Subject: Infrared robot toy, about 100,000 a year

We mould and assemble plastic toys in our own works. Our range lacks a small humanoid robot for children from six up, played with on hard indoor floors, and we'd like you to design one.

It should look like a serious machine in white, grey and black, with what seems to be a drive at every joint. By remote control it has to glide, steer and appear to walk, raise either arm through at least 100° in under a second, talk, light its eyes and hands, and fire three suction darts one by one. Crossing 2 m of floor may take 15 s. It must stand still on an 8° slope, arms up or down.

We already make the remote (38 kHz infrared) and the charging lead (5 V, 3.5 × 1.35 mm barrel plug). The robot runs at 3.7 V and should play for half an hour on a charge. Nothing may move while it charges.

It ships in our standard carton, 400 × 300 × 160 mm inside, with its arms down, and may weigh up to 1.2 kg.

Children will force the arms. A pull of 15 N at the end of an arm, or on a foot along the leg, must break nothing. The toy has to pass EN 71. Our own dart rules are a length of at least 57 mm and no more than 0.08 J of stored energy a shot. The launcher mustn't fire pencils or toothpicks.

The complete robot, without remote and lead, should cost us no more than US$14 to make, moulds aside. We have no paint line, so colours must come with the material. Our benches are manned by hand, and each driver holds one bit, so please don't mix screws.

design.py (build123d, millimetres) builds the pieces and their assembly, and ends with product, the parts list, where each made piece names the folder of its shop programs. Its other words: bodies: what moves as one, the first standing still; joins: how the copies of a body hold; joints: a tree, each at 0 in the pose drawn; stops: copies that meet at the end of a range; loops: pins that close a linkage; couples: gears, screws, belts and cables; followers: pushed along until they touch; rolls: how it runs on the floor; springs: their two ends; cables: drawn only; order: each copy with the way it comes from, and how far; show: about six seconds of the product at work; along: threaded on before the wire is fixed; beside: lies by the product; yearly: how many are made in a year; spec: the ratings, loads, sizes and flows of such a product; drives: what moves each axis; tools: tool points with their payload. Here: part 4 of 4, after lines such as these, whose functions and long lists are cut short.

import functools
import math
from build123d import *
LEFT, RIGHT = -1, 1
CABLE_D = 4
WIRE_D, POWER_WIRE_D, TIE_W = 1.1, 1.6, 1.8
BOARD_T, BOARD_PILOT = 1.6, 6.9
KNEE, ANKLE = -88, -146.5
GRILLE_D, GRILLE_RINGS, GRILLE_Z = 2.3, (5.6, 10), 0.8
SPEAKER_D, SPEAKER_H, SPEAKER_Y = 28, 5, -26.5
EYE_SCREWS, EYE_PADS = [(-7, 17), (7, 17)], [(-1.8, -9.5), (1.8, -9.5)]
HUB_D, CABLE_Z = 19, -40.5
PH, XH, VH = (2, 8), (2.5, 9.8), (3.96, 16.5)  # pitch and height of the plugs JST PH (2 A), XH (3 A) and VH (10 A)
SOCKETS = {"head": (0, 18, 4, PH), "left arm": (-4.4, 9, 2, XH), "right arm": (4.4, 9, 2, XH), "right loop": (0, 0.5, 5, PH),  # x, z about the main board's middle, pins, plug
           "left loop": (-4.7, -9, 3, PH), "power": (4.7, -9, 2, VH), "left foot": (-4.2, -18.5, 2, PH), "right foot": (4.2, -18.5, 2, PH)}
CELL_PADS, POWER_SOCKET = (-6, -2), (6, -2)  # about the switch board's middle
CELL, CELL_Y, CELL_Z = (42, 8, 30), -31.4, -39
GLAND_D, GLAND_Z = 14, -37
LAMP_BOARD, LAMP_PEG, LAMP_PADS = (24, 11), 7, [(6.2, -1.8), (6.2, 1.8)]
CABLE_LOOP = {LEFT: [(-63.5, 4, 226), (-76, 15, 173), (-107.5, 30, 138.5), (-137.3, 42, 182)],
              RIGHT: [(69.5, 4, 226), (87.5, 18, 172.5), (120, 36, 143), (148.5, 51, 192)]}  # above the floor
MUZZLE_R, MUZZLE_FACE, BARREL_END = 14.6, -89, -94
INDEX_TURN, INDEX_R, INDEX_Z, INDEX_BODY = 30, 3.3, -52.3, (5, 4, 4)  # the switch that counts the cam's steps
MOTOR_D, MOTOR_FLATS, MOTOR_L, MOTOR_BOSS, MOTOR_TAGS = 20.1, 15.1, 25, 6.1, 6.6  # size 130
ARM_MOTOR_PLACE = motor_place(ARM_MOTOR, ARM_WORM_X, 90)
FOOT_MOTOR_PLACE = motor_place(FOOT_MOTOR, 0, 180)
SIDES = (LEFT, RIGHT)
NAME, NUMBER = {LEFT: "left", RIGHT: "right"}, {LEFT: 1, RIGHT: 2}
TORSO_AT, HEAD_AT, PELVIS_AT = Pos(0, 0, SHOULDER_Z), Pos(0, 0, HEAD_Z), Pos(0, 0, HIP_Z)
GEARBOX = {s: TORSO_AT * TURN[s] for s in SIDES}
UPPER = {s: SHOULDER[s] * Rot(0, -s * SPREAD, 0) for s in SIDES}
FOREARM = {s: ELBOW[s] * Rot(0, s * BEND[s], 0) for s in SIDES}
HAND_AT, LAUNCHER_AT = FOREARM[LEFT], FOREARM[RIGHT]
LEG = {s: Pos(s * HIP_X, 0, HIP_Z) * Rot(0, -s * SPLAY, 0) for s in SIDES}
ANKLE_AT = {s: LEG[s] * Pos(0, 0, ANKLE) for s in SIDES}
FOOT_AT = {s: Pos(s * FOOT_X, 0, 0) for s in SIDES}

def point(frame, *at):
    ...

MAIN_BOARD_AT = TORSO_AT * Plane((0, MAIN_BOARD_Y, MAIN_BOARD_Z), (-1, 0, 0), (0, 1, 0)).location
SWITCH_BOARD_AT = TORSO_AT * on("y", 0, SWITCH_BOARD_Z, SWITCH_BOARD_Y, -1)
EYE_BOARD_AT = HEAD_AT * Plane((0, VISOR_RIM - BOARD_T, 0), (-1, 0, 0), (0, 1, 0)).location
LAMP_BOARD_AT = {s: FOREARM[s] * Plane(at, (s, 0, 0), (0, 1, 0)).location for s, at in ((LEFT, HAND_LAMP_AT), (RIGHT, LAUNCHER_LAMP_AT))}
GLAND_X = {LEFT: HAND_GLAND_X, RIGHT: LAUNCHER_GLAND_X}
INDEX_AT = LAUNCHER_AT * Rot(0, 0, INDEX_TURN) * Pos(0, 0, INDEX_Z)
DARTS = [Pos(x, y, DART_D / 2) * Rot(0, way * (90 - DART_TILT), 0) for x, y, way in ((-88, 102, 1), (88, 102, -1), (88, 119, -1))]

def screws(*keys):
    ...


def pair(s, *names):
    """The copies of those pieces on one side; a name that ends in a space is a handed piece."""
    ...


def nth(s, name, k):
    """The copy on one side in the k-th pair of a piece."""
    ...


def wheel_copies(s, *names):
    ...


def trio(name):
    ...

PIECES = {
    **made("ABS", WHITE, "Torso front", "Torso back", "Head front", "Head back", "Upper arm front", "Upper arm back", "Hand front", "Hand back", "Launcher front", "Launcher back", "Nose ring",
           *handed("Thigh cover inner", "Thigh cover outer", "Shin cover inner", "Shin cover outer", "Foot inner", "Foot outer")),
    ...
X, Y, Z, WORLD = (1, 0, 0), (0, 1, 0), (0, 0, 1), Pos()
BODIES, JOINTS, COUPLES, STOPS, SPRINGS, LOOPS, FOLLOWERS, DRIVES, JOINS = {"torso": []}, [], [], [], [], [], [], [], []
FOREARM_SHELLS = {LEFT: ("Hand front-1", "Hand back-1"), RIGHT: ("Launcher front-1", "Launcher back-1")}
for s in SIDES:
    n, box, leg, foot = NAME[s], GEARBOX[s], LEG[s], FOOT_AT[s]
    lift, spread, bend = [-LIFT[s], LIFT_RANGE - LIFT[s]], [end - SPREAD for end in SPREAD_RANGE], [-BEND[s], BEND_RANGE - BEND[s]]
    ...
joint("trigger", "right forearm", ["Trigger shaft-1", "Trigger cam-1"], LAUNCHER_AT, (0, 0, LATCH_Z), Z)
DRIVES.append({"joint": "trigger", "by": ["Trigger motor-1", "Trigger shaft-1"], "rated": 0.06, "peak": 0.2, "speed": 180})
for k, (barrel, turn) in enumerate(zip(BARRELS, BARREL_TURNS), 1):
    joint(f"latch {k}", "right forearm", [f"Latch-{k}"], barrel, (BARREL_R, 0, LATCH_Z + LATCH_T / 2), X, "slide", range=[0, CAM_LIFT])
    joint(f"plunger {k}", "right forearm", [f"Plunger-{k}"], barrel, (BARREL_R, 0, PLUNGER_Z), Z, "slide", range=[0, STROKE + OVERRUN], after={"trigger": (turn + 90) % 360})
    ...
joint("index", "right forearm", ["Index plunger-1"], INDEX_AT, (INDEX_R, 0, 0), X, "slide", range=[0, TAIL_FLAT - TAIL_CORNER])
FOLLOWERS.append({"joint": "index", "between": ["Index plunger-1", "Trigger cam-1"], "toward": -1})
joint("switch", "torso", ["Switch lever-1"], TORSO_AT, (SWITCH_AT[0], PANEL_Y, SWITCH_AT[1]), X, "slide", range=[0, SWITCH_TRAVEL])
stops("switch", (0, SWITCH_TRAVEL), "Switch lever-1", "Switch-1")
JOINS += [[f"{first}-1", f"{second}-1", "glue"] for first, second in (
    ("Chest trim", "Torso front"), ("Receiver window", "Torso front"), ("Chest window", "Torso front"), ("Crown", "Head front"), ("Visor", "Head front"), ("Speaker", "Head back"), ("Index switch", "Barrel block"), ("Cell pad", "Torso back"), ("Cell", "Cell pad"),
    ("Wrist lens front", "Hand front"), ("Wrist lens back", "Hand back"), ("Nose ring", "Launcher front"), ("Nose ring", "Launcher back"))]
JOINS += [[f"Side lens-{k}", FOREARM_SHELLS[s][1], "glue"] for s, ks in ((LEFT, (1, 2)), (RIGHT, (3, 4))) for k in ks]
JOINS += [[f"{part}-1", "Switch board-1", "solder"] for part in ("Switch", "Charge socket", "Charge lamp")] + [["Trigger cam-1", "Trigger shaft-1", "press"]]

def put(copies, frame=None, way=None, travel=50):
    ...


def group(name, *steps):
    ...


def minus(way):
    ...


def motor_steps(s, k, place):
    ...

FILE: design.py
def leg_steps(s):
    """From the sole up. The motor comes with its lead and plug, which pass the ankle and the drum before the link does, and lie in the thigh block as it is shut."""
    n, leg, foot, out = NAME[s], LEG[s], FOOT_AT[s], (s, 0, 0)
    one = lambda name: pair(s, name)
    (wheel_1, wheel_2), (tyre_1, tyre_2), (idler_1, idler_2) = (wheel_copies(s, name) for name in ("Wheel", "Tyre", "Idler"))
    drive = group(f"{n} foot drive", put(one("Foot gear case")), put(one("Foot gear pin"), foot, X), put(nth(s, "Compound gear", 1), foot, X),
                  motor_steps(s, 1, foot * FOOT_MOTOR_PLACE), put(f"@motor 1 {n}", foot, X),
                  group(f"{n} axle", put(one("Axle")), put(one("Axle gear"), foot, X)), put(f"@{n} axle", foot, X),
                  put(one("Foot gear lid"), foot, X), put(screws(f"{n} foot gearbox"), foot, X),
                  put(wheel_1, foot, minus(X)), put(wheel_2, foot, X), put(tyre_1, foot, minus(X)), put(tyre_2, foot, X))
    idlers = group(f"{n} idlers", put(nth(s, "Axle", 1)), put(idler_1, foot, minus(X)), put(idler_2, foot, X), put(one("Brake ring"), foot, minus(out)))
    ankle = group(f"{n} ankle", put(one("Ankle block front ")), put(one("Ankle block back "), leg, minus(Y)), put(screws(f"{n} ankle"), leg, minus(Y)))
    return group(
        f"{n} leg", put(one("Foot inner ")), ankle, put(f"@{n} ankle", foot, out, 70), drive, put(f"@{n} foot drive", foot, out, 70), idlers, put(f"@{n} idlers", foot, out, 70),
        put(one("Foot outer "), foot, out, 70), put(screws(f"{n} foot"), foot, minus(out)),
        put(one("Ankle drum"), leg, Z), put(one("Ankle pin"), leg, out, 60), put(one("Levelling link"), leg, Z), put(one("Lower link pin"), leg, out),
        put(one("Shin frame"), leg, minus(Y)), put(one("Thigh block front"), leg, Y), put(one("Thigh block back"), leg, minus(Y)), put(screws(f"{n} block"), leg, minus(Y)),
        put(one("Hip bracket "), leg, Z, 70), put(one("Thigh cover outer "), leg, out), put(one("Shin cover outer "), leg, out),
        put(one("Thigh cover inner "), leg, minus(out)), put(one("Shin cover inner "), leg, minus(out)), put(screws(f"{n} covers"), leg, minus(out)),
        put(one("Hip pin"), leg, out), put(one("Link pin"), leg, out), put(one("Hip spring"), leg, Z, 20))


def forearm_steps(s):
    n, arm, (front, back) = NAME[s], FOREARM[s], FOREARM_SHELLS[s]
    lenses = [f"Side lens-{k}" for k in ((1, 2) if s == LEFT else (3, 4))]
    steps = [put(back), put(pair(s, "Lamp board"), arm, Y), put(screws(f"{n} lamp board"), arm, Y), put(lenses, arm, Y), put(nth(s, "Cable tie", 1), arm, Y), put(nth(s, "Friction ring", 2), arm, Y),
             group(f"{n} elbow", put(pair(s, "Elbow link")), put(pair(s, "Elbow drum"), arm, minus(Z))), put(f"@{n} elbow", arm, Y, 60)]
    if s == RIGHT:
        steps += [group("firing unit", put("Barrel block-1"), put(["Index switch-1", "Index plunger-1"], arm, minus(Z)), put(trio("Firing spring"), arm, minus(Z)), put(trio("Plunger"), arm, minus(Z)),
                        group("muzzle", put("Muzzle-1"), put(trio("Barrel post"), arm, Z)), put("@muzzle", arm, minus(Z)), put(screws("muzzle"), arm, Z),
                        put(trio("Latch"), arm, Z), put(trio("Latch spring"), arm, Z),
                        group("trigger", put("Motor plate-1"), put(["Trigger motor-1", "Trigger shaft-1"], arm, Z), put("Trigger cam-1", arm, minus(Z))), put("@trigger", arm, Z),
                        put(screws("firing unit"), arm, Z)),
                  put("@firing unit", arm, Y, 60)]
    steps += [group(f"{n} forearm front", put(front), put(nth(s, "Friction ring", 3), arm, minus(Y))), put(f"@{n} forearm front", arm, Y, 60), put(screws(f"{n} forearm"), arm, minus(Y))]
    steps += [put("Nose ring-1", arm, minus(Z))] if s == RIGHT else [put("Wrist lens front-1", arm, Y), put("Wrist lens back-1", arm, minus(Y))]
    return group(f"{n} forearm", *steps)


def arm_steps(s):
    n, box, upper = NAME[s], GEARBOX[s], UPPER[s]
    one = lambda name: pair(s, name)
    clutch = group(f"{n} clutch", put(one("Output shaft")), *(put(one(name), box, minus(X)) for name in ("Output gear", "Clutch spring", "Clutch cap")), put(screws(f"{n} clutch"), box, minus(X)))
    return group(
        f"{n} arm", put(one("Shoulder gear case")), put([nth(s, "Shoulder gear pin", k) for k in (0, 1)], box, X), put(nth(s, "Compound gear", 0), box, X),
        motor_steps(s, 0, box * ARM_MOTOR_PLACE), put(f"@motor 0 {n}", box, X), put(one("Second gear"), box, X), clutch, put(f"@{n} clutch", box, X),
        put(one("Shoulder gear lid"), box, X), put(screws(f"{n} gearbox"), box, X), put(one("Shoulder link"), box, X), put(screws(f"{n} hub"), box, X), put(one("Shoulder drum"), upper, X if s == RIGHT else minus(X)),
        group(f"{n} upper arm front", put(one("Upper arm front")), put(nth(s, "Friction ring", 1), upper, minus(Y))), put(f"@{n} upper arm front", upper, Y, 60),
        forearm_steps(s), put(f"@{n} forearm", upper, minus(Y), 70),
        group(f"{n} upper arm back", put(one("Upper arm back")), put(nth(s, "Friction ring", 0), upper, Y)), put(f"@{n} upper arm back", upper, minus(Y), 60), put(screws(f"{n} upper arm"), upper, minus(Y)))


REAR = minus(Y)
# All eight plugs go into the main board while it lies open to the fingers: power lead, feet and head first, then both arms on their long leads, before the gearboxes are laid in
ORDER = [
    put("Torso front-1"), put(["Chest trim-1", "Receiver window-1", "Chest window-1"], WORLD, Y, 20), put("Main board-1", WORLD, REAR), put(screws("main board"), WORLD, REAR),
    group("legs", put("Pelvis front-1"), *(step for s in SIDES for step in (leg_steps(s), put(f"@{NAME[s]} leg", WORLD, REAR, 100))), put("Pelvis back-1", WORLD, REAR), put(screws("pelvis"), WORLD, REAR)),
    put("@legs", WORLD, REAR, 120), put(screws("waist"), WORLD, REAR, 70),
    group("head", put("Head front-1"), put("Crown-1", WORLD, Y), put("Visor-1", WORLD, REAR), put("Eye board-1", WORLD, REAR), put(screws("eye board"), WORLD, REAR),
          put(["Ear cap-1", "Ear cap-2"], WORLD, REAR), put("Neck collar-1", WORLD, REAR, 60),
          group("head back", put("Head back-1"), put("Speaker-1", WORLD, Y)), put("@head back", WORLD, REAR), put(screws("head"), WORLD, REAR)),
    put("@head", WORLD, REAR, 80),
    *(step for s in SIDES for step in (arm_steps(s), put(f"@{NAME[s]} arm", WORLD, REAR, 160))), put(["Cable tie-1", "Cable tie-2"], WORLD, REAR),
    group("back", put("Torso back-1"),
          group("switch board", put("Switch board-1"), put(["Switch-1", "Switch lever-1"], WORLD, REAR, 20), put(["Charge socket-1", "Charge lamp-1"], WORLD, REAR, 20)), put("@switch board", WORLD, Y, 60),
          put(screws("switch board"), WORLD, Y), put("Cell pad-1", WORLD, Y), put("Cell-1", WORLD, Y), put("Cell strap-1", WORLD, Y), put(screws("strap"), WORLD, Y)),
    put("@back", WORLD, REAR, 60), put(screws("torso"), WORLD, REAR),
    *(step for k, place in enumerate(DARTS, 1) for step in (put(f"Dart shaft-{k}", WORLD, Z, 20), put(f"Dart cup-{k}", place, Z, 10))),  # each cup is moulded on, not pushed on
]


def run(body, frame, *spots):
    return [(body, (frame * Pos(*at)).position) for at in spots]


def headings(way):
    """The direction at each point of a way, as on a circle through it and its neighbours."""
    steps = [b[1] - a[1] for a, b in zip(way, way[1:])]
    return [steps[0].normalized(), *((a / a.length**2 + b / b.length**2).normalized() for a, b in zip(steps, steps[1:])), steps[-1].normalized()]


def cable(d, finish, way, ways):
    return {"d": d, "finish": finish, "through": [[body, [round(v, 2) for v in at], [round(v, 3) for v in to]] for (body, at), to in zip(way, ways)]}


def plug_leads(frame, at, pins=2, plug=VH):
    """From each pad of a socket under a board, out through its plug."""
    pitch, height = plug
    return [run("torso", frame, *((at[0] + (k - (pins - 1) / 2) * pitch, at[1], -h) for h in (0, height))) for k in range(pins)]


def harness(starts, way, tails, colours=("red", "black", "yellow", "blue"), d=WIRE_D):
    """Wires that gather from their starts, lie side by side along one way, and part for their terminals."""
    middle = lambda ends, k: ("", sum((end[k][1] for end in ends), Vector()) / len(ends))
    ways = headings([middle(starts, -1), *way, middle(tails, 0)])[1:-1]
    across, frames = starts[-1][0][1] - starts[0][0][1], []
    for to in ways:
        across = (across - to * across.dot(to)).normalized()
        frames.append((across, across.cross(to)))
    lanes, wires = {2: [(-1, 0), (1, 0)], 4: [(-1, -1), (-1, 1), (1, -1), (1, 1)]}[len(starts)], []
    for start, tail, (u, v), colour in zip(starts, tails, lanes, colours):
        whole = [*start, *((body, at + (a * u + b * v) * (d / 2 + 0.03)) for (body, at), (a, b) in zip(way, frames)), *tail]
        own = headings(whole)
        wires.append(cable(d, f"{colour} plastic", whole, [own[0], own[0], *ways, *own[len(start) + len(way):]]))
    return wires


def from_socket(name, way, tails, **how):
    """Each kind of lead has a plug of its own; a pin beyond its wires stays blank."""
    x, z, pins, plug = SOCKETS[name]
    return harness(plug_leads(MAIN_BOARD_AT, (-x, z), pins, plug)[:len(tails)], way, tails, **how)


def in_torso(*spots):
    return run("torso", TORSO_AT, *spots)


def in_launcher(*spots):
    return run("right forearm", LAUNCHER_AT, *spots)


def onto_pads(body, frame, pads, face, rise):
    return [run(body, frame, (*at, face + rise), (*at, face)) for at in pads]


def arm_loop(s):
    """The sleeved loop from inside the torso's flank to inside the forearm's gland."""
    body, gland_x = f"{NAME[s]} forearm", GLAND_X[s]
    return (in_torso((s * 45, 0, CABLE_Z), (s * 51, 0, CABLE_Z - 0.2)) + run("torso", WORLD, *CABLE_LOOP[s][:-1])
            + run(body, WORLD, CABLE_LOOP[s][-1]) + run(body, FOREARM[s], (gland_x + s * 1.5, 0, GLAND_Z - 0.2), (gland_x - s * 5, 0, GLAND_Z)))


def motor_tails(body, place, approach):
    return [run(body, place, *((way * MOTOR_TAGS + x, y, z - MOTOR_L) for x, y, z in approach)) for way in (-1, 1)]


def foot_way(s):
    leg, x, beside = f"{NAME[s]} leg", s * 3.7, s * 5.4
    return (in_torso((s * 4.5, 10, -43), (s * 5, 4, -49.5), (s * 12, 0, -53.5), (s * 27, 0, -53.5)) + run("torso", LEG[s], (s * 3, 0, 16), (s * 3.2, 0.5, 8))
            + run(leg, LEG[s], (x, 1.5, 1), (s * 4.6, 6, -10), (beside, 7.5, -25), (beside, 7.5, -70), (beside, 7.5, -110), (s * 4.2, 5.2, ANKLE + 14))
            + run(f"{NAME[s]} foot", ANKLE_AT[s], (x, 2.6, 5), (x, 3, -1), (x, 4, -14))
            + run(f"{NAME[s]} foot", FOOT_AT[s], (s * -9, 9, 43), (s * -6, 16.5, 36)))


# Rails
#   VBAT 3.7 V, 4.6 A when all four motors start together: the cell (8 A), through its protection board (6 A), a 5 A resettable fuse,
#     a MOSFET that the slide switch turns on, and 10 A plugs (power lead); 0.15 ohm in all leaves the drivers 2.9 V
#   +3V0, 60 mA: regulator on the main board, for the controller, the sound memory and the 38 kHz infrared receiver
#   VIN 5 V, 0.3 A: charge socket, behind a resettable fuse, a clamp and a series diode against wrong adaptors; the charger reaches the cell only while the switch is off
# Loads, all on VBAT
#   shoulder and foot motors: one DRV8833 a side, each bridge limited to 1 A (arm and foot leads)
#   trigger motor, 0.3 A, and launcher lamps: MOSFETs (right loop); hand lamps: MOSFET (left loop)
#   speaker: PAM8302 amplifier; eyes: MOSFET (head lead)
#   index switch: a divider to the controller (right loop); the cam stops between two latches after each shot
#   no encoders or brakes: the controller reads each lift's current and stops it at a stop or an obstacle. It times the arm from the upper stop,
#     as a hand-set forearm can meet the thigh before the lower one; the worms hold, and the slide switch cuts all drives
CELL_END = -CELL[0] / 2, CELL_Y + CELL[1] / 2
LAMP_TAILS = {s: onto_pads(f"{NAME[s]} forearm", LAMP_BOARD_AT[s], LAMP_PADS, BOARD_T, 0.8) for s in SIDES}
INDEX_TAGS = [run("right forearm", INDEX_AT, *((INDEX_R + INDEX_BODY[0] + out, y, -1) for out in (3.7, 1.2))) for y in (-1.2, 1.2)]
CABLES = [
    *harness(plug_leads(SWITCH_BOARD_AT, CELL_PADS), in_torso((-5.5, -6, -16), (-5.5, -8, -23.5), (-7.5, -16, -26.5), (-14, -20, -27), (-22, -20, -27.5), (-27.5, -23, -28)),
             [in_torso((CELL_END[0] - 2, CELL_END[1], z), (*CELL_END, z)) for z in (-27, -29)], d=POWER_WIRE_D),
    *from_socket("power", in_torso((4, 0, -26.5), (1.5, -4, -15), (1, -8, 3), (3.5, -4, 10.5), (6.5, 4, 9.5), (7, 7.5, 1.5), (6.8, 4.5, -7), (6.2, -3, -11.2)),  # its loop lets the back lie 70 off while it is plugged
                 [lead[::-1] for lead in plug_leads(SWITCH_BOARD_AT, POWER_SOCKET)], d=POWER_WIRE_D),
    *from_socket("head", in_torso((-0.5, 9, 1), (-1.5, 3, 12), (0, 0, 28), (0, 0, 42), (0, 0, 49)),
                 [run("torso", HEAD_AT, (x, -15, GRILLE_Z - 9), (x, SPEAKER_Y + 3.1, GRILLE_Z - 9)) for x in (1.5, -1.5)] + onto_pads("torso", EYE_BOARD_AT, EYE_PADS, 0, -3)),
    *from_socket("left loop", in_torso((-5.5, 12.8, -33), (-13, 13, -39), (-30, 13.3, CABLE_Z), (-38.8, 9.5, CABLE_Z), (-40.2, 4, CABLE_Z)) + arm_loop(LEFT)
                 + run("left forearm", HAND_AT, (-18, 0.8, -39.5), (-12, 2.3, -49), (-9.2, 1, -57)), LAMP_TAILS[LEFT]),
    *from_socket("right loop", in_torso((0, 6, -23), (2, -6, -33), (12, -13.3, CABLE_Z), (30, -13.8, CABLE_Z), (39.2, -10, CABLE_Z), (40.4, -4.5, CABLE_Z)) + arm_loop(RIGHT),
                 [in_launcher((23, 1.2, -37), (19.4, 1.2, -41.5), (19, 1.8, -48), (15.5, 3.2, -52.6)) + INDEX_TAGS[0],
                  in_launcher((21, 0.7, -34), (11.5, 0.7, -23), (9.4, 0.7, -14.5), (7, 1, -8.5), (-1, 1, -8), (-4, 0, -13.6)),
                  in_launcher((21, -0.7, -34), (11.5, -0.7, -23), (9.4, -0.7, -14.5), (8, -0.7, -9.5), (2.6, -0.3, -9.6), (4, 0, -13.6)),
                  in_launcher((23, -0.2, -37), (19.4, -0.2, -41.5), (19.3, -1, -48), (17.3, -6.3, -57.8), (10.5, -11.2, -57.8)) + LAMP_TAILS[RIGHT][1][1:]], colours=("yellow", "black", "red", "blue")),
    *(cable(WIRE_D, "red plastic", way, headings(way)) for way in (  # VBAT goes on from the trigger motor to the lamps, and from there to the index switch
        in_launcher((4, 0, -13.6), (2.6, 1, -9.6), (8, 2, -9.5), (9.4, 2, -14.5), (11, 2.3, -25), (17.5, 2.6, -35), (19, 2.6, -41.5), (20.4, 0.6, -48), (18, -5, -52.8), (15, -9, -53), (10.5, -11.2, -53.1)) + LAMP_TAILS[RIGHT][0][1:],
        INDEX_TAGS[1][::-1] + in_launcher((14.8, 5.5, -55.5), (17, -1, -55), (15.5, -8.2, -54.2), (10.5, -11.2, -54.2)) + LAMP_TAILS[RIGHT][0][1:])),
]
for s in SIDES:
    CABLES += [cable(CABLE_D, "black rubber", arm_loop(s), headings(arm_loop(s))),
               *from_socket(f"{NAME[s]} arm", in_torso((s * 7, 10, -15), (s * 8.6, 1, -19), (s * 8.6, -11, -23), (s * 8.6, -13, -31), (s * 8.4, -5, -35), (s * 7.6, s * 4.5, -43)), motor_tails("torso", GEARBOX[s] * ARM_MOTOR_PLACE, [(0, -9, -3), (0, -1, -2.8)])[::s]),
               *from_socket(f"{NAME[s]} foot", foot_way(s), motor_tails(f"{NAME[s]} foot", FOOT_AT[s] * FOOT_MOTOR_PLACE, [(-4, s * 1.5, -7), (0, 0, -2.8)]), colours=("grey", "black"))]

product = {
    "name": "Remote-controlled toy humanoid with dart launcher",
    "yearly": 100000,
    "pieces": PIECES,
    "bodies": BODIES,
    "joins": JOINS,
    "joints": JOINTS,
    "stops": STOPS,
    "loops": LOOPS,
    "couples": COUPLES,
    "followers": FOLLOWERS,
    "springs": SPRINGS,
    "drives": DRIVES,
    "tools": [{"on": "Muzzle-1", "at": point(LAUNCHER_AT, 0, 0, BARREL_END), "payload_kg": 0.006}],
    "rolls": {"along": [0, 1, 0], "wheels": [[f"{NAME[s]} {axle}", wheel_copies(s, tread)[0]] for s in SIDES for axle, tread in (("wheels", "Tyre"), ("idlers", "Idler"))]},
    "beside": trio("Dart shaft") + trio("Dart cup"),
    "cables": CABLES,
    "order": ORDER,
    "show": [  # spread and elbow are set by hand
        {"light": True, "seconds": 0.3},
        {"move": {"roll": -120, "left lift": 30, "right lift": -20}, "seconds": 1},
        {"move": {"roll": -90, "left hip": 11, "right hip": -11, "left lift": -20, "right lift": 20}, "seconds": 0.6},
        {"move": {"roll": -50, "left hip": -11, "right hip": 11, "left lift": 30, "right lift": -20}, "seconds": 0.7},
        {"move": {"roll": -20, "left hip": 0, "right hip": 0, "left lift": 70, "right lift": 55}, "seconds": 0.9},
        {"move": {"left spread": 12, "left elbow": -35, "right spread": -16, "right elbow": -18}, "seconds": 0.7},
        {"move": {"trigger": 360}, "seconds": 1.2, "steady": True},
        {"move": {"roll": 0, "left lift": 0, "right lift": 0, "left spread": 0, "left elbow": 0, "right spread": 0, "right elbow": 0}, "seconds": 1},
    ],
    "spec": {"grams": 1000, "volts": 3.7, "run_hours": 0.5},
}
